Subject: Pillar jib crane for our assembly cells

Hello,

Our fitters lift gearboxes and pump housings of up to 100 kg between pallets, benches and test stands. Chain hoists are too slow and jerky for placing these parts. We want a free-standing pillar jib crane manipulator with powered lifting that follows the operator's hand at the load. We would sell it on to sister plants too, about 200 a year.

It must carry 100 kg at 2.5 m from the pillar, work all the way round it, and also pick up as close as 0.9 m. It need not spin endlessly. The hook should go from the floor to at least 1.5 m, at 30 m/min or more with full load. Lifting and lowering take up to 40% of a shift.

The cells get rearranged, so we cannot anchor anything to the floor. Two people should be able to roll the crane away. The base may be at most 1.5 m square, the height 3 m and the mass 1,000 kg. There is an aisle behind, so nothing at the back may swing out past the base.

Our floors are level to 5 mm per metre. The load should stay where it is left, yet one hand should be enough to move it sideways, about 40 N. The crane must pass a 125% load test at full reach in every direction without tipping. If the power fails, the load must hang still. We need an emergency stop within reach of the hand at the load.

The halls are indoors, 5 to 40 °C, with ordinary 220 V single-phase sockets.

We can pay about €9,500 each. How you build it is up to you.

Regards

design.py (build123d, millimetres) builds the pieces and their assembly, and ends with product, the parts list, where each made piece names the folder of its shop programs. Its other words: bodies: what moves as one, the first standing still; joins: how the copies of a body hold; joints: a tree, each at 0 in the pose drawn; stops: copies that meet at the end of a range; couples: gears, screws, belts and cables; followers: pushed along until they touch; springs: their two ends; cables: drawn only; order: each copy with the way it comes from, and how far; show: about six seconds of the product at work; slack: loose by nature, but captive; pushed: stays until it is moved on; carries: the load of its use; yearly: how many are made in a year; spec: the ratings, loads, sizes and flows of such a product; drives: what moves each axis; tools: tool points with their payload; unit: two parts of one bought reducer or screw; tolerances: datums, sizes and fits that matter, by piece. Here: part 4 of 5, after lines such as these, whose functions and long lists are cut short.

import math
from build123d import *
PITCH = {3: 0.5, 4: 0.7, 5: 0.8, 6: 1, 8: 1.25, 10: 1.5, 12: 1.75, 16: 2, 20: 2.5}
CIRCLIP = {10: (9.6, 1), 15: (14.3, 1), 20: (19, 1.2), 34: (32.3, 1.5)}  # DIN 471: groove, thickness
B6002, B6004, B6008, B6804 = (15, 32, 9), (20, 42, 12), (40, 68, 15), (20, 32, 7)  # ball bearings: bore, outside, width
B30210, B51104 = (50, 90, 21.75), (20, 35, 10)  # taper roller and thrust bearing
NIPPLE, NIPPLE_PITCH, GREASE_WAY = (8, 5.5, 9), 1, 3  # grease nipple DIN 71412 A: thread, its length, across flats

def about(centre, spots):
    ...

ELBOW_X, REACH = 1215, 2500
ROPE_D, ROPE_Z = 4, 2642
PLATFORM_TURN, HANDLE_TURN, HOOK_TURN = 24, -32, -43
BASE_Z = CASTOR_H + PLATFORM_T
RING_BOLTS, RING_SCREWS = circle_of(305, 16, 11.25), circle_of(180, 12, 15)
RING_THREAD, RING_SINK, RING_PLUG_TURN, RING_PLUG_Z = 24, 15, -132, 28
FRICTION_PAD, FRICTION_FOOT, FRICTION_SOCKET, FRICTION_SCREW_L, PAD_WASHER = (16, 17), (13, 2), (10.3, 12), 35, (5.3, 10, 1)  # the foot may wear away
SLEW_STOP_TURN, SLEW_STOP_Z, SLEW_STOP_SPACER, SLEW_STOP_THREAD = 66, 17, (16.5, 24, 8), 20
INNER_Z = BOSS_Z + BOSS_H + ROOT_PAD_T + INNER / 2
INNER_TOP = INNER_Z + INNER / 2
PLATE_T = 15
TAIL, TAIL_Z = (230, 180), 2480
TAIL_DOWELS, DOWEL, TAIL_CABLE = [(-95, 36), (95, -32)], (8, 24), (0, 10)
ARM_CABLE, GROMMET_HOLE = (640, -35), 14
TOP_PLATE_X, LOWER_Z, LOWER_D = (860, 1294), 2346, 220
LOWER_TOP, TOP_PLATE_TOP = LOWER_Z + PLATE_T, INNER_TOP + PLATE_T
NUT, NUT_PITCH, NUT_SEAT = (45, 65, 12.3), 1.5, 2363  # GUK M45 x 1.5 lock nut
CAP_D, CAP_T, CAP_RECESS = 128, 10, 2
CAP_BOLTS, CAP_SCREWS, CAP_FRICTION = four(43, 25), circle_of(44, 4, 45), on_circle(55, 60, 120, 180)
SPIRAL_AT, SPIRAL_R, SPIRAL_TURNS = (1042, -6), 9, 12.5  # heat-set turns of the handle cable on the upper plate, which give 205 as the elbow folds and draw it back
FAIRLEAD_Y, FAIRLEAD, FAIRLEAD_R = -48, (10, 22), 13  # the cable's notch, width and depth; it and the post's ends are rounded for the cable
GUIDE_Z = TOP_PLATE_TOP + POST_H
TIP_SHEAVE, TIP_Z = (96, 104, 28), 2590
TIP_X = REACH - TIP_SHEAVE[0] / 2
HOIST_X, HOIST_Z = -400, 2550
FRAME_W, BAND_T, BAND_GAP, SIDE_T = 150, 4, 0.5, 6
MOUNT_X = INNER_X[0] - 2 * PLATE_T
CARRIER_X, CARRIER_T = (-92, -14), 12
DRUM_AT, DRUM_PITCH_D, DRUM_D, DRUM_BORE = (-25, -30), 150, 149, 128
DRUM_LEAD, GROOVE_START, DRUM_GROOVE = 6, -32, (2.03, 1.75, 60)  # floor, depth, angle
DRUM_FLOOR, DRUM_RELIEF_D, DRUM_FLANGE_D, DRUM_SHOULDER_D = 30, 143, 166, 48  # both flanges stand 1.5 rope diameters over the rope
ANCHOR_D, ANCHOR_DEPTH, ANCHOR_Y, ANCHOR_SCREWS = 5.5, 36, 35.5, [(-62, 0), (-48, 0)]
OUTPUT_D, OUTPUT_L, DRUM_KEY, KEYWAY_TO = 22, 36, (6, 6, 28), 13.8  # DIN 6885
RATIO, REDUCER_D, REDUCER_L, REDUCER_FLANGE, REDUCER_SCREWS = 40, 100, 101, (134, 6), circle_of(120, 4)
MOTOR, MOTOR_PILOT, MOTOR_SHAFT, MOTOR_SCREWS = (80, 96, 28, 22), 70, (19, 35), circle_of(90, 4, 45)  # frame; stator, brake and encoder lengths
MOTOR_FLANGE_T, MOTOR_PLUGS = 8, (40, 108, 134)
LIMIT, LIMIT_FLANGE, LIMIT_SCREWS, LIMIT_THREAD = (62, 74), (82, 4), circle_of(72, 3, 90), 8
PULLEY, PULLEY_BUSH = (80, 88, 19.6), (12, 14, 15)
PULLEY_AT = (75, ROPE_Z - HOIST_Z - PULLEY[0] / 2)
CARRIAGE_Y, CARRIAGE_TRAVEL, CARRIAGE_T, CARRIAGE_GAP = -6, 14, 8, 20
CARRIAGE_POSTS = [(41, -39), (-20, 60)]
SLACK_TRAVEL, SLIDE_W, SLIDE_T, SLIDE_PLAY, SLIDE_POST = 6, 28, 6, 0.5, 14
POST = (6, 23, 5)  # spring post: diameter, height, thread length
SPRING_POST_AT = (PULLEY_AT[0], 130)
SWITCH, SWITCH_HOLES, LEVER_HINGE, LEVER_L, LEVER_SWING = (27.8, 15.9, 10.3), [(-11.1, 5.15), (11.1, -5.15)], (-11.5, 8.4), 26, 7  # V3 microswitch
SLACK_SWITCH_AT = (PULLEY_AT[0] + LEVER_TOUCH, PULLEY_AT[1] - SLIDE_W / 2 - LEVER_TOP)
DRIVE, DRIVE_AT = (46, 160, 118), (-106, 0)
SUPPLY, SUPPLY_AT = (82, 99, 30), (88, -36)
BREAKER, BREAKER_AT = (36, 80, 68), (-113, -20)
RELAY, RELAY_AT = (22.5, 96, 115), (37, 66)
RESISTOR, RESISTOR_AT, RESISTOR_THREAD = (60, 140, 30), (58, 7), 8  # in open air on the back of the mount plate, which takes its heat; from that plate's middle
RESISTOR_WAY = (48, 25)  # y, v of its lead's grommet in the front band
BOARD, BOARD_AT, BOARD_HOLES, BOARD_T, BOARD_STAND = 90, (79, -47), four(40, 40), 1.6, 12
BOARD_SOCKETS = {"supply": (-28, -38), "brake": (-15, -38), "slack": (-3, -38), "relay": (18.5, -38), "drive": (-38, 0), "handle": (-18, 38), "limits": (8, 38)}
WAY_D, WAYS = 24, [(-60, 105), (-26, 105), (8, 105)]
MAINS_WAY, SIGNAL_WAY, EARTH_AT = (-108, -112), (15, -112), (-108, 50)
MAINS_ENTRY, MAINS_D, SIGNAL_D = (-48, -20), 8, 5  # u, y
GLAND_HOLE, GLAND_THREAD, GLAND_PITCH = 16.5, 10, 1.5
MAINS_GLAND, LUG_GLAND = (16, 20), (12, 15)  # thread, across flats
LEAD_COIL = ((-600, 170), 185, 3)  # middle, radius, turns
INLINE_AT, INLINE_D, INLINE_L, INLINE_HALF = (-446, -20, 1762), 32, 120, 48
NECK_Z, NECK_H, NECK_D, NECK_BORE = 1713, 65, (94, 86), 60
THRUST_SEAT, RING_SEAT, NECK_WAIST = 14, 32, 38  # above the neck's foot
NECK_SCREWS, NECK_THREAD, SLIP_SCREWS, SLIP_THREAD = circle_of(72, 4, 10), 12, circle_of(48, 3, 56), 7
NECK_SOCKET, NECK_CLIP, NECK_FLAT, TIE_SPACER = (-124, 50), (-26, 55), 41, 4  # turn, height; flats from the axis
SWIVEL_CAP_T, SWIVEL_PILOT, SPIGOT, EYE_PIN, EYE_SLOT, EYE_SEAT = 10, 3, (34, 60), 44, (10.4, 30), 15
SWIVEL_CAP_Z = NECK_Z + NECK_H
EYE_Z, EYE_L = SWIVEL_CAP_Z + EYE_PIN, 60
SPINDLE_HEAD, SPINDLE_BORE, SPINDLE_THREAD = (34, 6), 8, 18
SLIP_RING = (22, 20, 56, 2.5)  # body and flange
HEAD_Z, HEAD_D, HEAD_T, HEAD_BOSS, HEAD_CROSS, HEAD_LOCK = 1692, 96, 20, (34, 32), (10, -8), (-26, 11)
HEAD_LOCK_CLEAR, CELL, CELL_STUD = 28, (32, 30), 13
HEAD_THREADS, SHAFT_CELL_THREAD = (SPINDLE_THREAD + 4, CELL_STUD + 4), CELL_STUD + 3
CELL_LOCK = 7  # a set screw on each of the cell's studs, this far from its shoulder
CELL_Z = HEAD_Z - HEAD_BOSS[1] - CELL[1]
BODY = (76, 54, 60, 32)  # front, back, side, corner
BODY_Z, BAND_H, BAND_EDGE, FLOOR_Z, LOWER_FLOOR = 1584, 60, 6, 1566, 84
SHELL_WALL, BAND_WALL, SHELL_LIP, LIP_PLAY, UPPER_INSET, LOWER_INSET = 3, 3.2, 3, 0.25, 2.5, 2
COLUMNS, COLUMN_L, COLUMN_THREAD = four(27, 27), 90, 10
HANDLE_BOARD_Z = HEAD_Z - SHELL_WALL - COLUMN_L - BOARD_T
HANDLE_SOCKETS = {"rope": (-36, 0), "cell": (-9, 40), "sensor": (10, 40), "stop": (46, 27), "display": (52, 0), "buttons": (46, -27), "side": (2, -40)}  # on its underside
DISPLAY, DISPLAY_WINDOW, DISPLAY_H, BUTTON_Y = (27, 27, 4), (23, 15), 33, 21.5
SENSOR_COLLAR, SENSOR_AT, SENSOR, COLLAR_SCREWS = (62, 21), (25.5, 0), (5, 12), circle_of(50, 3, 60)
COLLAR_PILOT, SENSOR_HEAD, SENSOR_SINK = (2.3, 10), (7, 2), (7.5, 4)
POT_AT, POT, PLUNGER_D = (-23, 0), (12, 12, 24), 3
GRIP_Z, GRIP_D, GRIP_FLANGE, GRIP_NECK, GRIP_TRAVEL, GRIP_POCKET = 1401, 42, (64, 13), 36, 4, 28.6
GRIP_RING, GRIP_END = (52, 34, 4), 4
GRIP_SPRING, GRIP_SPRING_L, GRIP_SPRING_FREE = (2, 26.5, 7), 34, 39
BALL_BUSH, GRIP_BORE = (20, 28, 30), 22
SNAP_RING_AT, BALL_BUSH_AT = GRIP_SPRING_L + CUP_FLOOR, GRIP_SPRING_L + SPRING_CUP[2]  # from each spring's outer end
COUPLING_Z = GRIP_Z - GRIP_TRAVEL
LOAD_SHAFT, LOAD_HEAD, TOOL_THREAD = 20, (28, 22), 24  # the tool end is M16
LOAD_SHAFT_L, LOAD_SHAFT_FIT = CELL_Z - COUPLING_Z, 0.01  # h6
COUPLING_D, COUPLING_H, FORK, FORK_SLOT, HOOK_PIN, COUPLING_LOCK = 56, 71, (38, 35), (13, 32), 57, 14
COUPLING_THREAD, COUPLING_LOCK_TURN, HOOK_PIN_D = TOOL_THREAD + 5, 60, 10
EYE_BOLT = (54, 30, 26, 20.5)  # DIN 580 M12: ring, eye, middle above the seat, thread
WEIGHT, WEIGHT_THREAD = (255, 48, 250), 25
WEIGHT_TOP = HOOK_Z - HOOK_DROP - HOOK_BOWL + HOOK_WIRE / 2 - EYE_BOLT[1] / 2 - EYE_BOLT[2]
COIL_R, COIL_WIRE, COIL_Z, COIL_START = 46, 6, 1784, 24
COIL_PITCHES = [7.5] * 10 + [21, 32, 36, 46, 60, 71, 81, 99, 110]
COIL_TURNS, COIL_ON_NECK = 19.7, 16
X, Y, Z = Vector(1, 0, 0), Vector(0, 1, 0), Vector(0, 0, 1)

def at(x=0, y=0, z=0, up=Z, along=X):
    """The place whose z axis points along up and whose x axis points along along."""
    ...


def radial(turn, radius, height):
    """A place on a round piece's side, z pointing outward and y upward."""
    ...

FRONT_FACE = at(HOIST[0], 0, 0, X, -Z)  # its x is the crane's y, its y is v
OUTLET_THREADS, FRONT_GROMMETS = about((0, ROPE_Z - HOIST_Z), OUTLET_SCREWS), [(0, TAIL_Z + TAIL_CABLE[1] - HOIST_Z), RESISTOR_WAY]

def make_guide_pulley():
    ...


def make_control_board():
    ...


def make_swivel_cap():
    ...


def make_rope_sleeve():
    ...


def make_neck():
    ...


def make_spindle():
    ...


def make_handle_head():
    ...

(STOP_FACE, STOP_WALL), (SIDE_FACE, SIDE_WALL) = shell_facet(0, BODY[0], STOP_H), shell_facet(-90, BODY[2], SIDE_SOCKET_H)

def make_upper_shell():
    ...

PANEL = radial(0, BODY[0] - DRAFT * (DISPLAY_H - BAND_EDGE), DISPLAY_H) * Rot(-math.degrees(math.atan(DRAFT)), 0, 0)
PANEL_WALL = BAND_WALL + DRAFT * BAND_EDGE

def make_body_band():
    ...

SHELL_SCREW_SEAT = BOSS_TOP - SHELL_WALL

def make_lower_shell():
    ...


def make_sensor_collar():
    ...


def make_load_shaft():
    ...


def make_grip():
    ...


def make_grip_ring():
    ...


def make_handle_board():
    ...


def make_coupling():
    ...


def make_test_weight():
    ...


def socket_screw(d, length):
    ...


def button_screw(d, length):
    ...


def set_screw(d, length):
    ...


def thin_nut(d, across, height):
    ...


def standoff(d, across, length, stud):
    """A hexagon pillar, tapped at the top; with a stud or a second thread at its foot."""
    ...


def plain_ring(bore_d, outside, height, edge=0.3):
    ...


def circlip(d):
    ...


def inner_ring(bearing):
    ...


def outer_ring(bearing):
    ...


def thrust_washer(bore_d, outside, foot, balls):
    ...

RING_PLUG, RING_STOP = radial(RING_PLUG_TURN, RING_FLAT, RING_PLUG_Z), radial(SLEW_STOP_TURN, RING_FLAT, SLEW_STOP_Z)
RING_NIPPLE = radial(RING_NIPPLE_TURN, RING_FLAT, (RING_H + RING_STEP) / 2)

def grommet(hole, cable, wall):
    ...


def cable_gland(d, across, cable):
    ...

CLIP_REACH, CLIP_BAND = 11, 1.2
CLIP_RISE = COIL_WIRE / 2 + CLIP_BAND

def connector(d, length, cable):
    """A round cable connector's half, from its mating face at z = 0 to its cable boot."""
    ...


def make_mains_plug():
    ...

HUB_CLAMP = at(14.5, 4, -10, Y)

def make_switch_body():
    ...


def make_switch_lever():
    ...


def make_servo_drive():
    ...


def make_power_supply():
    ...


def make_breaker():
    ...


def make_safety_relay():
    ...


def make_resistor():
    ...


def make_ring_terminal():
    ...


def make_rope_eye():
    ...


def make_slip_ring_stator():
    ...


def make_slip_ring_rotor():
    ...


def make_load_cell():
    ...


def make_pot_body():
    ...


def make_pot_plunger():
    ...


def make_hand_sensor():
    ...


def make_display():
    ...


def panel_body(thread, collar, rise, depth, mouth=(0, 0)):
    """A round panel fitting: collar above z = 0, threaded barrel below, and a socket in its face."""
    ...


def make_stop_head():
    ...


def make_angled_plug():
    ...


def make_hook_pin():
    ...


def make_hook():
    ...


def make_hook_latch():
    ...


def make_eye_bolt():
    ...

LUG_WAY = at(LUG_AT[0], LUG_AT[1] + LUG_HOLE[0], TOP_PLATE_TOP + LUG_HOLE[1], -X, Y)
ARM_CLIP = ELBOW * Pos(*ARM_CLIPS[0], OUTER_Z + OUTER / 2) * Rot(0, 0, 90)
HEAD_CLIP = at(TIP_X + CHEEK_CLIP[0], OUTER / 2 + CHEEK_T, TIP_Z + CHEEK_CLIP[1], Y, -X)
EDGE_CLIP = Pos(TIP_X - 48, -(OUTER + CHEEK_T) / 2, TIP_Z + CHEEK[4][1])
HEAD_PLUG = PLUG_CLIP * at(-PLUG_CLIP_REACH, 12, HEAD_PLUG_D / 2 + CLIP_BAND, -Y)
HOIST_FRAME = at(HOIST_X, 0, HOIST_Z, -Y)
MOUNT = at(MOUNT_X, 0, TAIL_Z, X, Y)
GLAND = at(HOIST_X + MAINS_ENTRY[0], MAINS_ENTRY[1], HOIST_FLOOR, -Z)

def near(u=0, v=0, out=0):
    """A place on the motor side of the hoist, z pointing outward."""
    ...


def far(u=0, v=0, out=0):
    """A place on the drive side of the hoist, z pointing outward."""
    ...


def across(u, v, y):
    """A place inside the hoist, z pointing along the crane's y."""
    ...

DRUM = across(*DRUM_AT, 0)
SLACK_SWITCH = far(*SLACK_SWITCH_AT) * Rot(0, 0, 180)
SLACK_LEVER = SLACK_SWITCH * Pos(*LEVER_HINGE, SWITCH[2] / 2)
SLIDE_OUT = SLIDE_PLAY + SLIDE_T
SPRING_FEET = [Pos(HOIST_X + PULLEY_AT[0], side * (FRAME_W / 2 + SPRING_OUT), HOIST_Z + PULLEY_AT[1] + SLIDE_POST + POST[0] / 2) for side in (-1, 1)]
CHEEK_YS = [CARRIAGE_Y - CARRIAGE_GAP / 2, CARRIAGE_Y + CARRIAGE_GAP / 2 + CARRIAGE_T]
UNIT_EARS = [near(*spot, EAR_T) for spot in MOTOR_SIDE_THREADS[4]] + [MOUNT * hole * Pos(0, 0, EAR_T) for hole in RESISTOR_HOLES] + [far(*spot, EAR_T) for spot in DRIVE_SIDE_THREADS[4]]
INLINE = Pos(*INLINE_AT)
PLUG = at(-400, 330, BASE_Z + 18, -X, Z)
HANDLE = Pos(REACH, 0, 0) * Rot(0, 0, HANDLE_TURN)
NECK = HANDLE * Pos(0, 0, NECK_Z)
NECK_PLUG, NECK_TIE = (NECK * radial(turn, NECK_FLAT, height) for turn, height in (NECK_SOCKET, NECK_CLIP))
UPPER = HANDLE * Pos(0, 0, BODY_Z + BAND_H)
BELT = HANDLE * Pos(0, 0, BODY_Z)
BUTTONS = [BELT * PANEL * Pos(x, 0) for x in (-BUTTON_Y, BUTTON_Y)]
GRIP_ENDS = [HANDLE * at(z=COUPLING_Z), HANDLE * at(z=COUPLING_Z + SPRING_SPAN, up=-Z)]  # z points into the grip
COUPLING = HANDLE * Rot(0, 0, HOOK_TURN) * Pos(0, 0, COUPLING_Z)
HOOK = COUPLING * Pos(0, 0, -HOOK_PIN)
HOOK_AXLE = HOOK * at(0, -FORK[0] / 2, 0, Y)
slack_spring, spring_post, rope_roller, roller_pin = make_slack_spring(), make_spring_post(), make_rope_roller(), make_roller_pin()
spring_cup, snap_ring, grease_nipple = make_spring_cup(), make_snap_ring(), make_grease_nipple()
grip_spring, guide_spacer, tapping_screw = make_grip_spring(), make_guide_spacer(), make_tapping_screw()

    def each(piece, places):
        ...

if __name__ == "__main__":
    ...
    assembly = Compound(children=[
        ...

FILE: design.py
        *each(standoff(4, 7, CARRIAGE_GAP, 0), [across(*spot, CHEEK_YS[0]) for spot in about(PULLEY_AT, CARRIAGE_POSTS)]),  # Carriage post
        *each(button_screw(4, 16), [side(*spot, y - FRAME_W / 2) for side, y in ((near, CARRIAGE_T - CHEEK_YS[0]), (far, CHEEK_YS[1])) for spot in about(PULLEY_AT, CARRIAGE_POSTS)]),  # Carriage screw
        across(*PULLEY_AT, CARRIAGE_Y) * make_guide_pulley(),  # Guide pulley-1
        across(*PULLEY_AT, CARRIAGE_Y - PULLEY_BUSH[2] / 2) * plain_ring(PULLEY_BUSH[0] + 0.03, *PULLEY_BUSH[1:], 0.2),  # Pulley bush-1
        *each(spring_post, [side(*SPRING_POST_AT) for side in (near, far)] + [side(PULLEY_AT[0], PULLEY_AT[1] + SLIDE_POST, SLIDE_OUT) for side in (near, far)]),  # Spring post
        *each(slack_spring, SPRING_FEET),  # Slack spring
        SLACK_SWITCH * make_switch_body(),  # Switch-1
        SLACK_LEVER * make_switch_lever(),  # Switch lever-1
        *each(socket_screw(3, 14), [SLACK_SWITCH * Pos(*spot, SWITCH[2]) for spot in SWITCH_HOLES]),  # Switch screw

        far(*DRIVE_AT) * make_servo_drive(),  # Servo drive-1
        far(*RELAY_AT) * make_safety_relay(),  # Safety relay-1
        near(*SUPPLY_AT) * make_power_supply(),  # Power supply-1
        near(*BREAKER_AT) * make_breaker(),  # Breaker-1
        MOUNT * at(*RESISTOR_AT, 0, -Z) * make_resistor(),  # Braking resistor-1
        *each(socket_screw(4, 8), UNIT_EARS),  # Unit screw
        near(*EARTH_AT) * make_ring_terminal(),  # Earth terminal-1
        near(*EARTH_AT, 0.8) * socket_screw(5, 8),  # Earth screw-1
        *each(standoff(3, 5.5, BOARD_STAND, 6), [far(*spot) for spot in about(BOARD_AT, BOARD_HOLES)]),  # Board standoff
        far(*BOARD_AT, BOARD_STAND) * make_control_board(),  # Control board-1
        *each(socket_screw(3, 8), [far(*spot, BOARD_STAND + BOARD_T) for spot in about(BOARD_AT, BOARD_HOLES)]),  # Board screw
        *each(grommet(WAY_D, WAY_D - 5, SIDE_T), [near(*spot) for spot in WAYS + [MAINS_WAY]] + [far(*spot) for spot in WAYS + [SIGNAL_WAY]]),  # Side grommet
        GLAND * cable_gland(*MAINS_GLAND, MAINS_D),  # Cable gland-1
        GLAND * at(z=-BAND_T, up=-Z) * thin_nut(16, 22, 5),  # Gland nut-1

        *each(grommet(GROMMET_HOLE, SIGNAL_D + 1, BAND_T), [HOIST_FRAME * FRONT_FACE * Pos(*spot) for spot in FRONT_GROMMETS]),  # Front grommet
        *each(connector(INLINE_D, INLINE_HALF, MAINS_D), [INLINE * Pos(0, 0, INLINE_L - INLINE_HALF), INLINE * at(z=INLINE_HALF, up=-Z)]),  # Inline connector
        INLINE * Pos(0, 0, INLINE_HALF) * plain_ring(0, INLINE_D + 2, INLINE_L - 2 * INLINE_HALF, 1),  # Inline nut-1
        PLUG * make_mains_plug(),  # Mains plug-1

        HANDLE * Pos(0, 0, EYE_Z) * make_rope_eye(),  # Rope eye-1
        HANDLE * Pos(0, 0, SWIVEL_CAP_Z) * make_swivel_cap(),  # Swivel cap-1
        HANDLE * Pos(0, 0, SWIVEL_CAP_Z + SWIVEL_CAP_T) * make_rope_sleeve(),  # Rope sleeve-1
        HANDLE * radial(-90, EYE_SEAT, EYE_Z) * socket_screw(8, 30),  # Cross screw-1
        *each(socket_screw(5, 20), [HANDLE * Pos(*spot, SWIVEL_CAP_Z + SWIVEL_CAP_T) for spot in NECK_SCREWS]),  # Neck screw
        NECK * make_neck(),  # Neck-1
        NECK_PLUG * panel_body(12, 15, 2, 10, (8, 7)),  # Neck socket-1
        NECK_PLUG * Pos(0, 0, 2) * make_angled_plug(),  # Neck plug-1
        NECK_TIE * plain_ring(4.3, 8, TIE_SPACER),  # Tie spacer-1
        NECK_TIE * Pos(0, 0, TIE_SPACER + 2 * CLIP_BAND) * socket_screw(4, 16),  # Tie screw-1
        NECK * inner_ring(B6804),  # Swivel inner ring-1
        NECK * outer_ring(B6804),  # Swivel outer ring-1
        NECK * Pos(0, 0, THRUST_SEAT) * thrust_washer(B51104[0] + 1, B51104[1], 0, True),  # Thrust housing washer-1
        NECK * Pos(0, 0, THRUST_SEAT) * thrust_washer(B51104[0], B51104[1] - 0.2, B51104[2] - 3, False),  # Thrust shaft washer-1
        NECK * make_spindle(),  # Spindle-1
        NECK * Pos(0, 0, RING_SEAT) * make_slip_ring_stator(),  # Slip ring stator-1
        NECK * Pos(0, 0, RING_SEAT) * make_slip_ring_rotor(),  # Slip ring rotor-1
        *each(socket_screw(3, 8), [NECK * Pos(*spot, RING_SEAT + SLIP_RING[3]) for spot in SLIP_SCREWS]),  # Slip ring screw
        HANDLE * Pos(0, 0, HEAD_Z) * make_handle_head(),  # Handle head-1
        HANDLE * radial(HEAD_LOCK[0], 16 / 2 + 40, HEAD_Z + HEAD_LOCK[1]) * set_screw(5, 40),  # Head lock screw-1
        HANDLE * Pos(0, 0, CELL_Z) * make_load_cell(),  # Load cell-1
        HANDLE * Pos(0, 0, COUPLING_Z) * make_load_shaft(),  # Load shaft-1
        *each(set_screw(5, 8), [HANDLE * radial(0, 12 / 2 + 8, z) for z in (CELL_Z + CELL[1] + CELL_LOCK, CELL_Z - CELL_LOCK)]),  # Cell lock screw
        UPPER * make_upper_shell(),  # Upper shell-1
        UPPER * STOP_FACE * panel_body(16, 21, 4, 28, (12, 13)),  # Stop button-1
        UPPER * STOP_FACE * make_stop_head(),  # Stop head-1
        UPPER * SIDE_FACE * panel_body(16, 24, 3, 15, (12, 9)),  # Side socket-1
        *each(thin_nut(16, 19, 3), [UPPER * face * at(z=-wall, up=-Z) for face, wall in ((STOP_FACE, STOP_WALL), (SIDE_FACE, SIDE_WALL))]),  # Panel nut
        *each(standoff(4, 7, COLUMN_L, 10), [HANDLE * at(x, y, HEAD_Z - SHELL_WALL, -Z) for x, y in COLUMNS]),  # Column
        BELT * make_body_band(),  # Body band-1
        BELT * PANEL * Pos(0, 0, -PANEL_WALL) * make_display(),  # Display-1
        *each(panel_body(12, 14, 1.5, 18), BUTTONS),  # Push button
        *each(thin_nut(12, 14, 3), [button * at(z=-PANEL_WALL, up=-Z, along=Y) for button in BUTTONS]),  # Button nut
        HANDLE * Pos(0, 0, HANDLE_BOARD_Z) * make_handle_board(),  # Handle board-1
        HANDLE * Pos(*POT_AT, HANDLE_BOARD_Z + BOARD_T) * make_pot_body(),  # Potentiometer-1
        HANDLE * Pos(*POT_AT, BODY_Z) * make_pot_plunger(),  # Potentiometer plunger-1
        HANDLE * Pos(0, 0, FLOOR_Z) * make_lower_shell(),  # Lower shell-1
        *each(socket_screw(4, 12), [HANDLE * at(x, y, FLOOR_Z + SHELL_SCREW_SEAT, -Z) for x, y in COLUMNS]),  # Shell screw
        HANDLE * Pos(0, 0, FLOOR_Z - SENSOR_COLLAR[1]) * make_sensor_collar(),  # Sensor collar-1
        HANDLE * Pos(*SENSOR_AT, FLOOR_Z - SENSOR[1] - SENSOR_SINK[1]) * make_hand_sensor(),  # Hand sensor-1
        *each(tapping_screw, [HANDLE * Pos(*spot, FLOOR_Z + SHELL_WALL) for spot in COLLAR_SCREWS]),  # Collar screw
        HANDLE * Pos(0, 0, GRIP_Z) * make_grip(),  # Grip-1
        HANDLE * Pos(0, 0, BODY_Z - GRIP_RING[2]) * make_grip_ring(),  # Grip ring-1
        HANDLE * Pos(0, 0, BODY_Z + 0.05) * circlip(GRIP_RING[1]),  # Grip circlip-1
        *each(grip_spring, GRIP_ENDS),  # Grip spring
        *each(spring_cup, [end * Pos(0, 0, GRIP_SPRING_L) for end in GRIP_ENDS]),  # Spring cup
        *each(snap_ring, [end * Pos(0, 0, SNAP_RING_AT) for end in GRIP_ENDS]),  # Snap ring
        *each(plain_ring(BALL_BUSH[0] + 0.03, *BALL_BUSH[1:], 0.5), [end * Pos(0, 0, BALL_BUSH_AT) for end in GRIP_ENDS]),  # Ball bush
        COUPLING * make_coupling(),  # Coupling-1
        COUPLING * radial(COUPLING_LOCK_TURN, 16 / 2 + 20, -COUPLING_LOCK) * set_screw(6, 20),  # Coupling lock screw-1
        HOOK_AXLE * make_hook_pin(),  # Hook pin-1
        HOOK_AXLE * Pos(0, 0, FORK[0] + 0.25) * circlip(10),  # Hook circlip-1
        HOOK * make_hook(),  # Hook-1
        HOOK * make_hook_latch(),  # Hook latch-1
        Pos(REACH, 0, WEIGHT_TOP) * Rot(0, 0, HANDLE_TURN + HOOK_TURN + 90) * make_eye_bolt(),  # Eye bolt-1
        Pos(REACH, 0, WEIGHT_TOP) * make_test_weight(),  # Test weight-1
    ])


# ================================================================ Rope and cables
def point(place, x=0, y=0, z=0):
    return list((place * Pos(x, y, z)).position)


def heading(place, local=Z):
    return list((place * Pos(local)).position - place.position)


def cable(d, through, finish="black rubber"):
    return {"d": d, "finish": finish, "through": [[body, list(spot), list(Vector(way).normalized())] for body, spot, way in through]}


def laid(body, d, corners):
    """Straight runs between corners, with bends of a little over three diameters."""
    corners = [Vector(*spot) for spot in corners]
    through = [(body, corners[0], corners[1] - corners[0])]
    for a, b, c in zip(corners, corners[1:], corners[2:]):
        reach = min(3.4 * d * math.tan(math.radians((b - a).get_angle(c - b)) / 2), *((0.96 if end in (corners[0], corners[-1]) else 0.49) * (end - b).length for end in (a, c)))
        through += [(body, b - (b - a).normalized() * reach, b - a), (body, b + (c - b).normalized() * reach, c - b)]
    return through + [(body, corners[-1], corners[-1] - corners[-2])]


def hung(body, spots):
    """A free curve through the spots; one with six numbers gives its own direction."""
    near_by = [Vector(*spot[:3]) for spot in spots]
    return [(body, here, spot[3:] or near_by[min(k + 1, len(spots) - 1)] - near_by[max(k - 1, 0)]) for k, (here, spot) in enumerate(zip(near_by, spots))]


def hoist_lead(d, *corners):
    return cable(d, laid("inner arm", d, [(HOIST_X + u, y, HOIST_Z + v) for u, v, y in corners]))


def handle_lead(d, *corners, body="handle"):
    return cable(d, laid(body, d, [point(HANDLE, *corner) for corner in corners]))


def board_socket(name, rise=0):
    x, y = BOARD_SOCKETS[name]
    return (BOARD_AT[0] + x, BOARD_AT[1] - y, FRAME_W / 2 + BOARD_STAND + BOARD_T + rise)


def drive_plug(v, rise=0):
    return (DRIVE_AT[0] + 10, v, FRAME_W / 2 + DRIVE[2] + 8 + rise)


def motor_plug(k, rise=0):
    return (DRUM_AT[0], DRUM_AT[1] + MOTOR[0] / 2 + 12 + rise, -FRAME_W / 2 - REDUCER_FLANGE[1] - MOTOR_PLUGS[k])


def to_socket(name, x, y):
    """Down through the gap round the handle board at x, y, and up into a socket from below."""
    socket = HANDLE_SOCKETS[name]
    return [(x, y, BODY_Z + DISPLAY_H), (x, y, BODY_Z - 3), (*socket, BODY_Z - 3), (*socket, HANDLE_BOARD_Z)]


def rope_run():
    """From the anchor round the drum, over the guide pulley, through the elbow guide and over the tip sheave."""
    span = Vector(*PULLEY_AT) - Vector(*DRUM_AT)
    rise = math.degrees(math.atan2(span.Y, span.X) - math.asin((DRUM_PITCH_D - PULLEY[0]) / 2 / span.length))

    def on_wheel(centre, d, angle, y):
        a = math.radians(angle)
        return (HOIST_X + centre[0] + d / 2 * math.cos(a), y, HOIST_Z + centre[1] + d / 2 * math.sin(a)), (math.sin(a), 0, -math.cos(a))

    through = [("inner arm", point(DRUM, -DRUM_RELIEF_D / 2 + 2, 0, ANCHOR_Y), (-1, 0, 1))]
    for angle in [*range(7 * 360 + 135, 134, -45), 90 + rise]:
        through.append(("inner arm", *on_wheel(DRUM_AT, DRUM_PITCH_D, angle, min(CARRIAGE_Y + DRUM_LEAD * (angle - 120) / 360, ANCHOR_Y))))
    through += [("carriage", *on_wheel(PULLEY_AT, PULLEY[0], angle, CARRIAGE_Y)) for angle in (90 + rise, 90)]
    through += [(body, (ELBOW_X + x, 0, ROPE_Z), X) for body, x in (("inner arm", -60), ("guide", 0), ("outer arm", 60))]
    for angle in (90, 45, 0):
        a = math.radians(angle)
        through.append(("outer arm", (TIP_X + TIP_SHEAVE[0] / 2 * math.cos(a), 0, TIP_Z + TIP_SHEAVE[0] / 2 * math.sin(a)), (math.sin(a), 0, -math.cos(a))))
    return through


def resistor_lead():
    """From the resistor's upper end through the front band, past the drum's flange and through the drive side."""
    (y, v), u = RESISTOR_WAY, MOUNT_X - HOIST_X - RESISTOR[2] / 2
    end = TAIL_Z + RESISTOR_AT[1] + RESISTOR[1] / 2 - HOIST_Z
    return hoist_lead(4, (u, end, y), (u, v, y), (55, v, y), (0, 82, y), (-56, 101, y), (-56, 101, 180), (-66, -60, 216), drive_plug(-60, 15), drive_plug(-60))


def handle_cable():
    """From the control board through the inner arm, over the elbow and along the outer arm to the head."""
    inside = [board_socket("handle"), board_socket("handle", 22), (SIGNAL_WAY[0] + 3, SIGNAL_WAY[1] - 3, 111), (SIGNAL_WAY[0] + 3, SIGNAL_WAY[1] - 3, 0), (90, TAIL_Z + TAIL_CABLE[1] - HOIST_Z, 0)]
    inside = [(HOIST_X + u, y, HOIST_Z + v) for u, v, y in inside] + [(0, 0, INNER_Z), (*ARM_CABLE, INNER_Z), (*ARM_CABLE, INNER_TOP + 2)]
    clip, edge = point(ARM_CLIP, -CLIP_REACH, 0, SIGNAL_D / 2 + CLIP_BAND), point(EDGE_CLIP, 0, 0, 5.5)
    lug = [(*point(LUG_WAY, 0, 0, z), 1, 0, 0) for z in (19, -PLATE_T)]
    turns = [Pos(*SPIRAL_AT, TOP_PLATE_TOP + SPIRAL_R + SIGNAL_D / 2) * Rot(-60 * k, 0, 0) * Pos(SIGNAL_D * k / 6, 0, SPIRAL_R) for k in range(round(6 * SPIRAL_TURNS) + 1)]
    spiral = [(*point(turn), *heading(turn, Vector(SIGNAL_D, 2 * math.pi * SPIRAL_R, 0))) for turn in turns]
    post = (TOP_PLATE_X[1], FAIRLEAD_Y, GUIDE_Z - FAIRLEAD[1] + SIGNAL_D / 2 + 1)
    over = [(ARM_CABLE[0] + 22, -37, INNER_TOP + 20, 1, -0.1, 0.1), (800, -50, 2590), *lug, (1029, -53, 2603, 1, 1, -0.2), *spiral, (1118, -44, 2580, 1, -1, 0.1), (1156, -59, 2587), (1210, -54, 2593), (*post, 1, 0, 0)]
    along = [(1506, -64, 2536), (1720, -61, 2501), (2050, -61, 2526), (2170, -56, 2553), (*clip, 1, 0, 0), (2340, -36, 2566), (2415, -36, 2605), (2436, -46, 2636), (edge[0] + 10, *edge[1:], -1, 0, 0), (edge[0] - 10, *edge[1:], -1, 0, 0),
             (2348, -69, 2622), (2346, -68, 2550), (2396, -68, 2498), (*point(HEAD_PLUG, 0, 0, -34), *heading(HEAD_PLUG))]
    return laid("inner arm", SIGNAL_D, inside) + hung("inner arm", over) + hung("outer arm", along)


def round_neck(turn, radius, height):
    return point(HANDLE * radial(turn, radius, height))


def coiled_cable():
    """From the neck's plug, in turns round the rope that stretch to 2.4 m, to the plug on the head."""
    tie = point(NECK_TIE, 0, CLIP_REACH, TIE_SPACER + CLIP_RISE)
    through = hung("neck", [(*point(NECK_PLUG, 0, -16, 9), 0, 0, -1), round_neck(-120, 66, 1720), round_neck(-92, 54, 1722), round_neck(-66, 51, 1752), (*tie, *heading(NECK_TIE, X))])
    for step in range(round(6 * COIL_TURNS) + 1):
        whole, part = divmod(step, 6)
        pitch = (COIL_PITCHES + COIL_PITCHES[-1:])[whole]
        place = Pos(REACH, 0, COIL_Z + sum(COIL_PITCHES[:whole]) + pitch * part / 6) * Rot(0, 0, COIL_START + 60 * part)
        through.append(("neck" if whole < COIL_ON_NECK else "outer arm", point(place, COIL_R), heading(place, Vector(0, 2 * math.pi * COIL_R, pitch))))
    return through + hung("outer arm", [(2512, 30, 2522), (*point(HEAD_CLIP, -CLIP_REACH, 0, CLIP_RISE), 0, 0, 1), (2506, 62, 2588), (2524, 24, 2570), (2522, -44, 2574), (*point(HEAD_PLUG, 0, 0, 30), *heading(HEAD_PLUG, -Z))])


def supply_lead():
    x, y, z = INLINE_AT
    drop = hung("inline connector", [(x, y, z, 0, 0, -1)]) + hung("ground", [(-438, y, 1450), (-421, -15, 1050), (-396, 15, 650), (-394, 45, 370), (-402, 70, 260), (-420, 115, 185, -0.3, 1, -0.5)])
    (u, v), radius, turns = LEAD_COIL
    coil = [Pos(u, v, BASE_Z + MAINS_D / 2 + 1.5 * k) * Rot(0, 0, 360 * turns - 45 * k) * Pos(radius - 6 * (k % 5), 0) for k in range(8 * turns, 1, -1)]
    return drop + hung("ground", [(*point(place), *heading(place, Y)) for place in coil] + [(*point(PLUG, 0, 0, 60), *heading(PLUG, -Z))])


# Supply rails
#   220 V AC, 10 A: wall plug, inline connector, two-pole breaker; from there the servo drive (1 kW, 15 A peak out) and the 24 V supply. Earth goes to its own stud.
#   24 V DC, 2.2 A: power supply to the control board; it feeds the brake (0.5 A), the safety relay (0.2 A), the switches (30 mA), the handle (0.1 A) and its side socket (0.2 A, fused).
#   5 V DC: a regulator on each board, for its processor, bus driver and sensors.
# Loads and signals
#   Motor: servo drive, 4 x 1.5 mm2. Encoder: servo drive, shielded pairs. Braking resistor: the drive's chopper, which limits its duty, by a sheathed two-core silicone lead.
#   The drive takes its speed by RS-485 from the control board, and stops if that is silent for 50 ms.
#   Overload: the load cell blocks lifting above 110 kg. The drive's own torque limit, 110 N m at the drum or 150 kg on the rope, stays under the 175 kg that would tip the crane.
#   Brake: it opens only while the safety relay, a relay held by the drive's brake output and the processor's transistor all conduct. A 24 V clamp lets it close in 25 ms.
#   Stop button: both its contacts go, each in a loop of its own through slip ring, coil and handle cable, to the safety relay, which finds shorts and waits for a reset.
#   That relay drops the brake and ramps the drive down at once, and opens both safe-torque-off inputs 0.3 s later, when the brake holds.
#   Geared limit switch and slack switch: wired through the control board to the drive's two travel inputs; the last cam opens a stop loop.
#   Load cell, grip potentiometer, hand sensor, display, two buttons and side socket (a 24 V input and a valve output): the handle board, which talks RS-485 through the slip ring.
#   No two sockets on a board take the same plug.
CABLES = [
    cable(ROPE_D, rope_run(), "zinc steel"),
    cable(ROPE_D, [("outer arm", (REACH, 0, TIP_Z), -Z), ("neck", (REACH, 0, EYE_Z + EYE_L), -Z)], "zinc steel"),  # the fall of the same rope, which is all one length
    cable(MAINS_D, supply_lead()),
    cable(MAINS_D, hung("inline connector", [(*point(INLINE, 0, 0, INLINE_L), 0, 0, 1)])
          + laid("inner arm", MAINS_D, [(HOIST_X + u, y, HOIST_Z + v) for u, v, y in [(MAINS_ENTRY[0], -175, MAINS_ENTRY[1]), (MAINS_ENTRY[0], -120, MAINS_ENTRY[1]), (*MAINS_WAY, -30), (*MAINS_WAY, -112), (MAINS_WAY[0], -60, -112)]])),
    hoist_lead(6, (-104, 20, -118), (-104, 108, -118), (-63, 108, -118), (-63, 108, 222), drive_plug(60, 21), drive_plug(60)),
    hoist_lead(5, (-122, 20, -108), (-122, 62, -108), (106, 62, -108), (106, 30, -99), (106, -3.5, -99)),
    hoist_lead(3, (-108, 68, -77.4), (-108, 90, -77.4), (-86, 90, -92), (-86, -80, -92), (-106, -88, -108)),  # the cord's earth core, to its stud
    hoist_lead(7, motor_plug(0), motor_plug(0, 86), (-26, 108, 225), drive_plug(30, 24), drive_plug(30)),
    hoist_lead(5, motor_plug(2), motor_plug(2, 45), (-16, 80, -150), (-26, 100, -100), (-26, 100, 190), (-45, 0, 219), drive_plug(0, 18), drive_plug(0)),
    hoist_lead(4, motor_plug(1), motor_plug(1, 35), (5, 108, -160), (5, 108, 125), (5, 20, 125), board_socket("brake", 36), board_socket("brake")),
    hoist_lead(4, (66, -3.5, -99), (66, 24, -99), (12, 40, -96), (12, 102, -96), (12, 102, 108), (14, 14, 108), board_socket("supply", 19), board_socket("supply")),
    resistor_lead(),
    hoist_lead(5, board_socket("drive"), board_socket("drive", 130), drive_plug(-30, 18), drive_plug(-30)),
    hoist_lead(3, (SLACK_SWITCH_AT[0] + 9, SLACK_SWITCH_AT[1] - 15.5, 80), (SLACK_SWITCH_AT[0] + 9, 2, 80), (SLACK_SWITCH_AT[0] + 9, 6, 115), board_socket("slack", 26), board_socket("slack")),
    hoist_lead(4, (DRUM_AT[0] + LIMIT[0] / 2, DRUM_AT[1], 140), (24, DRUM_AT[1], 140), (24, -60, 140), board_socket("limits", 51), board_socket("limits")),
    hoist_lead(6, board_socket("relay"), board_socket("relay", 60), (RELAY_AT[0], -12, 149), (RELAY_AT[0], RELAY_AT[1] - RELAY[1] / 2, 149)),
    cable(SIGNAL_D, handle_cable()),
    cable(COIL_WIRE, coiled_cable()),
    handle_lead(3, *[point(radial(NECK_SOCKET[0], r, NECK_Z + NECK_SOCKET[1] - 2)) for r in (NECK_FLAT - 10, SLIP_RING[0] / 2)], body="neck"),
    handle_lead(3, (0, 0, NECK_Z + RING_SEAT - 9.2), (0, 0, HEAD_Z + HEAD_CROSS[1]), (-38, 0, HEAD_Z + HEAD_CROSS[1]), *to_socket("rope", -47.3, 20)),
    handle_lead(2, (0, CELL[0] / 2, CELL_Z + 12), (0, 44, CELL_Z + 12), *to_socket("cell", -19, 52)),
    handle_lead(2, *[point(Pos(0, 0, BODY_Z + BAND_H) * STOP_FACE, 0, 0, -depth) for depth in (28, 36)], (36, 18, 1636), (38, 50, 1632), *to_socket("stop", 36, 52)),
    handle_lead(2, (BODY[0] - BAND_WALL - DISPLAY[2], 0, BODY_Z + DISPLAY_H + 8), (55, 0, BODY_Z + DISPLAY_H + 8), (55, 8, 1612), (66, 9, 1606), *to_socket("display", 66, 9)[1:]),
    handle_lead(2, (BODY[0] - 18, -BUTTON_Y, BODY_Z + DISPLAY_H), (46, -BUTTON_Y, BODY_Z + DISPLAY_H), *to_socket("buttons", 38, -52)),
    handle_lead(2, (BODY[0] - 18, BUTTON_Y, BODY_Z + DISPLAY_H), (42, BUTTON_Y, BODY_Z + DISPLAY_H), (42, -30, BODY_Z + DISPLAY_H), *to_socket("buttons", 35, -52)),
    handle_lead(2, *[point(Pos(0, 0, BODY_Z + BAND_H) * SIDE_FACE, 0, 0, -depth) for depth in (15, 24)], (-4, -33, 1634), *to_socket("side", -12, -52)),
    handle_lead(1.6, (*SENSOR_AT, FLOOR_Z - SENSOR_SINK[1] + SENSOR_HEAD[1]), (*SENSOR_AT, 1573), (40, -14, 1574), (54, -4, 1577), (44, 20, 1577), *to_socket("sensor", 34, 41)[1:]),  # its loop lets the lower shell hang 60 down
]


# ================================================================ Product
def copies(text):
    """ "Pin 3, Nut 2-4, Cap" gives Pin-3, Nut-2 to Nut-4 and Cap-1."""
    names = []
    for item in text.split(","):
        name, _, last = item.strip().rpartition(" ")
        name, last = (name, last) if last[0].isdigit() else (item.strip(), "1")
        names += [f"{name}-{k}" for k in range(int(last.split("-")[0]), int(last.split("-")[-1]) + 1)]
    return names


def made(material, finish, *names, **more):
    return {name: {"folder": name.lower().replace(" ", "_"), "material": material, "finish": finish, **more} for name in names}


def bought(what, finish, material=None, grams=None, **more):
    return {"bought": what, "finish": finish, **({"material": material} if material else {}), **({"grams": grams} if grams else {}), **more}


def thread(male, d, place, length, pitch=None):
    """A thread that runs from the place against its z axis."""
    return {"male": male, "d": d, "pitch": pitch or PITCH[d], "from": point(place), "to": point(place, 0, 0, -length)}


def joined(how, one, others):
    return [[a, b, how] for a in copies(one) for b in copies(others)]


def put(text, way=None, travel=60, **more):
    return {"put": [text] if text[0] == "@" else copies(text), **({"from": list(way), "travel": travel} if way else {}), **more}


def hinge(name, on, moves, place, **more):
    return {"name": name, "type": "hinge", "on": on, "moves": moves, "at": point(place), "axis": heading(place), **more}


def slide(name, on, moves, place, way, limits, **more):
    return {"name": name, "type": "slide", "on": on, "moves": moves, "at": point(place), "axis": list(way), "range": limits, **more}


BLUE, BLACK, BRIGHT, STEEL = "#2a6be0 paint", "black plastic", "zinc steel", "mild steel S235"
CASTOR = "low-profile machine castor with total-lock brake, 75 x 40 cast nylon, plate 110 x 100, 750 kg"
SLEWING = "four-point ball slewing ring bearing 330 x 140 x 44, sealed, without teeth"
SERVO = "AC servo motor 220 V 1 kW 3000 rpm, 3.2 N m, 80 frame, 24 V spring brake 4 N m, absolute encoder"
GEARBOX = "planetary reducer 40:1, 100 frame, 130 N m"
MICROSWITCH = "V3 microswitch with a flat hinged lever, 250 V 5 A"
MAINS_COUPLER = "inline mains connector, 3 pole, 250 V 16 A"
CAPSULE = "capsule slip ring 22 mm, 8 ways 2 A"
SPRUNG_POT = "linear potentiometer 10 k, 12 mm stroke, sprung plunger"
GEARED_LIMIT = "geared rotary limit switch 10:1 with a driving crank, three adjustable cams, NC contacts 250 V 3 A"
STOP = "emergency stop button 16 mm, 28 mm head, twist release, 2 NC"
LATCH_HOOK = "forged eye hook with latch, grade 80, 1.12 t"
TORQUE_LIMIT = 110  # at the drum, set in the drive; the test load of 125% takes 96
LIFT_PER_DEGREE = math.pi * DRUM_PITCH_D / 360
# Every screw that turns or shakes with drum, rollers, carriage, stop dog, rope guide or handle goes in with medium threadlocker, which is not drawn
SCREWS = {
    "Castor bolt": "ISO4017 M8x16", "Flange bolt": "ISO4017 M12x35", "Filling plug": "ISO4017 M16x16", "Race screw": "ISO4762 M12x40", "Lid bolt": "ISO4017 M6x20", "Buffer screw": "ISO7380 M6x16",
    "Collar bolt": "ISO4017 M10x25", "Shaft screw": "ISO4762 M8x20", "Cap bolt": "ISO4017 M10x25", "Jam nut": "ISO4035 M10", "Guide screw": "ISO4762 M6x16", "Pin screw": "ISO4762 M8x45",
    "Clip screw": "ISO4762 M4x8", "Dowel": "ISO2338 8x24", "Mount bolt": "ISO4017 M12x30", "Band screw": "ISO7380 M5x12", "Foot bolt": "ISO4017 M10x20", "Outlet screw": "ISO7380 M4x14", "Cover screw": "ISO7380 M4x10",
    "Rope screw": "ISO4026 M5x6", "Drum screw": "ISO4762 M8x20", "Housing screw": "ISO4762 M6x12", "Reducer screw": "ISO4762 M6x12", "Motor screw": "ISO4762 M6x20", "Hub clamp screw": "ISO4762 M5x16", "Bar screw": "ISO7380 M6x16", "Carriage screw": "ISO7380 M4x16",
    "Switch screw": "ISO4762 M3x14", "Limit screw": "ISO4762 M4x10", "Cell lock screw": "ISO4026 M5x8", "Hatch screw": "ISO7380 M5x12", "Stop post": "ISO4762 M16x25", "Dog screw": "ISO4017 M8x16",
    "Ring screw": "ISO7380 M4x12", "Roller screw": "ISO10642 M5x16", "Pad washer": "ISO7089 M5",
    "Unit screw": "ISO4762 M4x8", "Earth screw": "ISO4762 M5x8", "Board screw": "ISO4762 M3x8", "Cross screw": "ISO4762 M8x30", "Neck screw": "ISO4762 M5x20",
    "Slip ring screw": "ISO4762 M3x8", "Shell screw": "ISO4762 M4x12", "Collar screw": "TAPPING 2.9x9.5", "Coupling lock screw": "ISO4026 M6x20"}

PIECES = {
    **made(STEEL, BLUE, "Platform", "Base plate", "Pillar", "Pillar cover", "Base gusset", "Flange rib", "Top flange", "Root boss", "Root pad", "Inner arm", "Arm lid", "Tail plate", "End plate", "Heel pad", "Heel gusset", "Lower plate",
           "Upper plate", "Web", "Buffer seat", "Cable lug", "Elbow collar", "Guide post", "Guide base", "Guide boss", "Guide yoke", "Guide pivot", "Guide top", "Elbow hub", "Outer arm", "Knee pad",
           "Knee gusset", "End cap", "Cheek", "Rope keeper", "Mount plate", "Hoist foot", "Nose rib", "Front band", "Rear band", "Seam bar", "Motor side", "Drive side", "Brake carrier"),
    **made(STEEL, BLUE, "Brake lug", threads=[thread(False, 10, Pos(0, 0, CARRIER_T), CARRIER_T)]),
    **made(STEEL, BRIGHT, "Elbow cap", threads=[thread(False, 10, Pos(*spot, CAP_T), CAP_T) for spot in CAP_FRICTION]),
    **made(STEEL, BRIGHT, "End washer", "Slide plate", "Drum ring", "Roller pin"),
    **made("steel C45", BRIGHT, "Guide pin", "Drum", "Stop dog"),
    **made("steel C45", "ground steel", "Preload sleeve"),
    **made("steel C45", "copper", "Tip axle"),
    **made("alloy steel 42CrMo4", "ground steel", "Elbow shaft"),
    **made("hardened shaft steel", "ground steel", "Guide bar"),
    **made("alloy steel 42CrMo4", "blackened steel", "Swivel cap"),
    **made("alloy steel 42CrMo4", "blackened steel", "Spindle", threads=[thread(True, 16, Pos(0, 0, -3.5), SPINDLE_THREAD - 3.5)]),
    **made("alloy steel 42CrMo4", "ground steel", "Load shaft", threads=[thread(True, 16, Pos(0, 0, -3.5), TOOL_THREAD - 3.5), thread(False, 12, Pos(0, 0, LOAD_SHAFT_L), SHAFT_CELL_THREAD)]),
    **made("stainless steel 304", "stainless steel", "Coupling", threads=[thread(False, 16, Pos(), COUPLING_THREAD), thread(False, 6, radial(COUPLING_LOCK_TURN, COUPLING_D / 2, -COUPLING_LOCK), 20)]),
    **made("aluminium 6061-T6", "aluminium", "Bearing housing", "Guide spacer", "Tip spacer", "Grip ring"),
    **made("aluminium 7075-T6", "black paint", "Neck"),
    **made("aluminium 7075-T6", "black paint", "Handle head", threads=[
        thread(False, 16, Pos(0, 0, NECK_Z - HEAD_Z), HEAD_THREADS[0]), thread(False, 12, at(z=-HEAD_BOSS[1], up=-Z), HEAD_THREADS[1]), thread(False, 5, radial(HEAD_LOCK[0], HEAD_D / 2 - HEAD_LOCK_CLEAR, HEAD_LOCK[1]), 12),
        *[thread(False, 4, at(x, y, 0, -Z), COLUMN_THREAD) for x, y in COLUMNS]]),
    **made("acetal (POM)", "#e9dfbd plastic", "Guide sheave", "Tip sheave", "Guide pulley", "Carriage cheek", "Stop sleeve", "Rope roller", "Spring cup"),
    **made("acetal (POM)", BLACK, "Rope sleeve", "Sensor collar", "Grip"),
    **made("phenolic laminate", "brown plastic", "Friction pad"),
    **made("ABS V0", "#6f7782 plastic", "Hoist cover"),
    **made("PC-ABS", "#2a6be0 plastic", "Rope outlet", "Upper shell", "Lower shell"),
    **made("PC-ABS", BLACK, "Body band"),
    **made("spring steel", "bright steel", "Slack spring", "Grip spring"),
    **made("FR4", "green", "Control board", "Handle board"),
    "Test weight": bought("cast iron test weight, 47 kg, tapped M12", BLUE, "cast iron", 47000, prop=True, threads=[thread(False, 12, Pos(), WEIGHT_THREAD)]),
    **{name: bought(size, BRIGHT) for name, size in SCREWS.items()},
    "Tie screw": bought("ISO4762 M4x16", "brass"),
    "Head lock screw": bought("ISO4026 M5x40", "brass"),
    "Base bolt": bought("ISO4017 M20x45", "blackened steel"),
    "Shoulder spring stack": bought("stack of 7 disc springs 10 x 4.2 x 0.6, in series", "blackened steel", "spring steel", 2.1),
    "Elbow spring stack": bought("stack of 15 disc springs DIN 2093 A, 10 x 5.2 x 0.5, in series", "blackened steel", "spring steel", 3.3),
    "Stop spacer": bought("spacer sleeve M16, 24 x 8", BRIGHT, "steel", 15),
    "Dog tyre": bought("polyurethane buffer bush 14 x 30 x 12, 90 Shore A", "black rubber", "rubber PU", 8),
    "Dog washer": bought("hardened heavy washer DIN 6340, 8.4 x 23 x 4, 350 HV", BRIGHT, "steel", 11),
    "Grease nipple": bought("grease nipple M8x1, DIN 71412 A, straight", BRIGHT, "zinc steel", 4.4, threads=[thread(True, NIPPLE[0], Pos(), NIPPLE[1], NIPPLE_PITCH)]),
    "Ball bush": bought("compact linear ball bush KH2030, 20 x 28 x 30, without seals", "ground steel", "bearing steel", 33),
    "Snap ring": bought("flat snap ring without lugs for a 20 shaft, 1.2 thick", "blackened steel", "spring steel", 1, flexible=True),
    "Friction screw": bought(f"ISO4026 M10x{FRICTION_SCREW_L}", "blackened steel"),
    **{f"{name} {ring} ring": bought(f"BEARING {size}", "ground steel") for name, size in (("Guide", 6002), ("Tip", 6004), ("Swivel", 6804)) for ring in ("inner", "outer")},
    "Drum inner ring": bought("sealed ball bearing 6008, 40 x 68 x 15", "ground steel", "bearing steel 100Cr6", 70),
    "Drum outer ring": bought("sealed ball bearing 6008, 40 x 68 x 15", "ground steel", "bearing steel 100Cr6", 130),
    "Taper cup": bought("taper roller bearing 30210, 50 x 90 x 21.75", "ground steel", "bearing steel 100Cr6", 178),
    "Taper cone": bought("taper roller bearing 30210, 50 x 90 x 21.75", "ground steel", "bearing steel 100Cr6", 362),
    "Thrust housing washer": bought("51104 axial ball bearing, 20 x 35 x 10", "ground steel", "bearing steel 100Cr6", 25),
    "Thrust shaft washer": bought("51104 axial ball bearing, 20 x 35 x 10", "ground steel", "bearing steel 100Cr6", 14),
    "Slewing outer race": bought(SLEWING, BLUE, "alloy steel 42CrMo4", 11800, threads=[*[thread(False, 12, at(x, y, 0, -Z), RING_THREAD) for x, y in RING_BOLTS],
                                                                                        *[thread(False, 16, port, SLEW_STOP_THREAD) for port in (RING_PLUG, RING_STOP)], thread(False, NIPPLE[0], RING_NIPPLE, NIPPLE[1] + 2, NIPPLE_PITCH)]),
    "Slewing inner race": bought(SLEWING, BLUE, "alloy steel 42CrMo4", 8200),
    "Lip seal": bought("rotary shaft seal 70 x 95 x 10, type A, nbr", "black rubber", "rubber NBR", 60),

    "Shaft nut": bought("self-locking shaft nut GUK M45 x 1.5", BRIGHT, "steel", 145, threads=[thread(False, NUT[0], Pos(0, 0, NUT[2]), NUT[2], NUT_PITCH)]),
    "Castor plate": bought(CASTOR, BRIGHT, "zinc steel", 480),
    "Castor fork": bought(CASTOR, BRIGHT, "zinc steel", 520),
    "Castor wheel": bought(CASTOR, "white plastic", "pa6", 250),
    "Buffer": bought("rubber bumper 64 x 36 x 15, two holes", "black rubber", "rubber NR", 36),
    **{name: bought(f"shaft circlip DIN 471 {d} x {CIRCLIP[d][1]}", "blackened steel", "spring steel", 0.06 * d, flexible=True) for name, d in (
        ("Pin circlip", 15), ("Pivot circlip", 20), ("Axle circlip", 20), ("Grip circlip", 34), ("Hook circlip", 10))},
    **{name: bought(what, "black rubber", "rubber", grams) for name, what, grams in (("Arm grommet", "rubber grommet 6 x 14, wall 6", 2), ("Front grommet", "rubber grommet 6 x 14, wall 4", 1.5),
                                                                                     ("Cable bush", "rubber plug grommet 6 x 24, 30 long", 16),
                                                                                     ("Side grommet", "rubber grommet 19 x 24, wall 6", 3))},
    "Cable gland": bought("cable gland M16x1.5 with strain relief, for 5 to 10 mm", "light grey plastic", "pa6", 6, threads=[thread(True, MAINS_GLAND[0], Pos(), GLAND_THREAD, GLAND_PITCH)]),
    "Lug gland": bought("cable gland M12x1.5 with strain relief, for 3.5 to 7 mm", BLACK, "pa6", 4, threads=[thread(True, LUG_GLAND[0], Pos(), GLAND_THREAD, GLAND_PITCH)]),
    "Gland nut": bought("lock nut M16x1.5, 22 across flats", "light grey plastic", "pa6", 1.3, threads=[thread(False, 16, Pos(0, 0, 5), 5, 1.5)]),
    "Cable clip": bought("nylon P-clip 6 mm, 10 wide, M4, black", BLACK, "pa6", 0.65, flexible=True),
    "Arm clip": bought("nylon P-clip 5 mm, 10 wide, M4, black", BLACK, "pa6", 0.6, flexible=True),
    "Connector clip": bought("nylon P-clip for a 15 mm connector, M4", BLACK, "pa6", 1.2, flexible=True),
    "Edge clip": bought("edge clip for a 6 mm plate and a 6 mm cable", BLACK, "pa6", 2, flexible=True),
    "Tie spacer": bought("spacer sleeve M4, 8 x 4", "brass", "brass", 1),
    "Head socket": bought("short moulded M12 cable socket, 8 ways, 30 V 2 A", BLACK, "pa66", 14),
    "Head plug": bought("short moulded M12 cable plug, 8 ways, 30 V 2 A", "nickel", "brass", 16),
    "Neck socket": bought("circular connector M8, 8 pins, panel thread M12x1, 30 V, 1.5 A", "nickel", "brass", 8, threads=[thread(True, 12, Pos(), 10, 1)]),
    "Neck plug": bought("circular cable plug M8, 8 pins, angled, 30 V, 1.5 A", BLACK, "pa66", 6),
    "Side socket": bought("circular connector M12 A, 4 pins, panel, 30 V, 4 A", "nickel", "brass", 18, threads=[thread(True, 16, Pos(), 15, 1)]),
    "Inline connector": bought(MAINS_COUPLER, BLACK, "pa66", 45),
    "Inline nut": bought(MAINS_COUPLER, "light grey plastic", "pa66", 20),
    "Mains plug": bought("mains plug 250 V 16 A, earthed", BLACK, "PVC", 55),
    "Motor stator": bought(SERVO, "black paint", "aluminium", 2000),
    "Motor brake": bought(SERVO, "black paint", "steel", 650),
    "Motor encoder": bought(SERVO, BLACK, "pa66", 150),
    "Motor rotor": bought(SERVO, "bright steel", "steel", 900),
    "Reducer housing": bought(GEARBOX, "aluminium", "steel", 3300, threads=[thread(False, 6, Pos(*spot, REDUCER_FLANGE[1]), 15) for spot in MOTOR_SCREWS]),
    "Reducer input": bought(GEARBOX, "bright steel", "steel", 320, threads=[thread(False, 5, HUB_CLAMP * Pos(0, 0, -4.75), 12)]),
    "Reducer output": bought(GEARBOX, "bright steel", "steel", 1500, threads=[thread(False, 8, at(z=-FRAME_W / 2 - DRUM_FLOOR - OUTPUT_L, up=-Z), 19)]),
    "Drum key": bought("parallel key DIN 6885 A 6 x 6 x 28", "bright steel", "steel C45", 7.5),
    "Pivot bush": bought("flanged PTFE-lined bush 20 x 23 x 21.5", "bright steel", "steel", 20),
    "Pulley bush": bought("wrapped PTFE-lined bush 12 x 14 x 15", "bright steel", "steel", 4.5),
    "Carriage post": bought("hexagon standoff M4 x 20, tapped through", BRIGHT, "steel", 4.5, threads=[thread(False, 4, Pos(0, 0, CARRIAGE_GAP), CARRIAGE_GAP)]),
    "Board standoff": bought("hexagon standoff M3 x 12, male-female", "brass", "brass", 2.5, threads=[thread(False, 3, Pos(0, 0, BOARD_STAND), 9), thread(True, 3, Pos(), 6)]),
    "Column": bought("hexagon standoff M4 x 90, male-female", "aluminium", "aluminium", 10, threads=[thread(False, 4, Pos(0, 0, COLUMN_L), 12), thread(True, 4, Pos(), 10)]),
    "Spring post": bought("headed post for extension springs M5, 6 x 23", BRIGHT, "steel", 5.5, threads=[thread(True, 5, Pos(), POST[2])]),
    "Limit switch": bought(GEARED_LIMIT, "yellow plastic", "pa66", 220),
    "Limit crank": bought(GEARED_LIMIT, "stainless steel", "stainless steel", 55),
    "Safety relay": bought("two-channel safety relay 24 V 4 W, 2 instant and 2 delayed contacts, cross-short detection, monitored reset, on a mounting foot", "yellow plastic", "pc", 240),
    "Switch": bought(MICROSWITCH, BLACK, "pbt", 6.1),
    "Switch lever": bought(MICROSWITCH, "stainless steel", "stainless steel 304", 0.6),
    "Servo drive": bought("AC servo drive 220 V 1 kW, 15 A peak, with two safe-torque-off inputs, travel inputs, brake output and fan", "dark grey plastic", "PC-ABS V0", 1100),
    "Power supply": bought("switching power supply with mounting ears, 220 V to 24 V, 50 W", "aluminium", "aluminium", 230),
    "Breaker": bought("circuit breaker 2 pole C10, 250 V, on a mounting foot", "white plastic", "pa66", 220),
    "Braking resistor": bought("aluminium-housed braking resistor 50 ohm 200 W, IP65", "aluminium", "aluminium", 500),
    "Earth terminal": bought("ring terminal M5, 1.5 mm2", "tin", "copper", 1),
    "Rope eye": bought("swaged eye terminal for 4 mm wire rope, 8 kN", "stainless steel", "stainless steel 316", 35),
    "Slip ring stator": bought(CAPSULE, BLACK, "pa66", 14),
    "Slip ring rotor": bought(CAPSULE, "brass", "brass", 6),
    "Load cell": bought("inline tension load cell 300 kg, M12, 2 mV/V, with spanner flats", "stainless steel", "stainless steel", 170, threads=[thread(True, 12, Pos(), CELL_STUD), thread(True, 12, at(z=CELL[1], up=-Z), CELL_STUD)]),
    "Potentiometer": bought(SPRUNG_POT, BLACK, "pbt", 6),
    "Potentiometer plunger": bought(SPRUNG_POT, "stainless steel", "stainless steel", 1.3),
    "Hand sensor": bought("reflective optical sensor, M5 barrel, 5 V", BLACK, "pc", 1, threads=[thread(True, 5, Pos(0, 0, SENSOR[1]), SENSOR[1])]),
    "Display": bought("OLED display module 0.96 inch, 5 V 0.1 W", "#4a4660 plastic", "glass", 4),
    "Stop button": bought(STOP, BLACK, "pa6", 10, threads=[thread(True, 16, Pos(), 12, 1)]),
    "Stop head": bought(STOP, "red plastic", "pa6", 5),
    "Panel nut": bought("hex lock nut M16x1, 19 across flats", "nickel", "brass", 2.8, threads=[thread(False, 16, Pos(0, 0, 3), 3, 1)]),
    "Push button": bought("flat black push button switch for a 12 mm hole, 24 V 1 A", BLACK, "pa6", 5, threads=[thread(True, 12, Pos(), 12, 0.75)]),
    "Button nut": bought("hex lock nut M12x0.75, 14 across flats", "nickel", "brass", 1.1, threads=[thread(False, 12, Pos(0, 0, 3), 3, 0.75)]),
    "Hook pin": bought("clevis pin 10 x 43, grooved", BRIGHT, "steel C45", 32),
    "Hook": bought(LATCH_HOOK, "red paint", "forged alloy steel", 300),
    "Hook latch": bought(LATCH_HOOK, "red paint", "steel", 10),
    "Eye bolt": bought("eye bolt DIN580 M12, 340 kg, steel C15E", BLUE, "forged steel C15E", 163, prop=True, threads=[thread(True, 12, Pos(), EYE_BOLT[3])]),
}

BODIES = {
    "ground": copies("Platform"),
    **{f"castor {k}": copies(f"Castor fork {k}") for k in range(1, 5)},
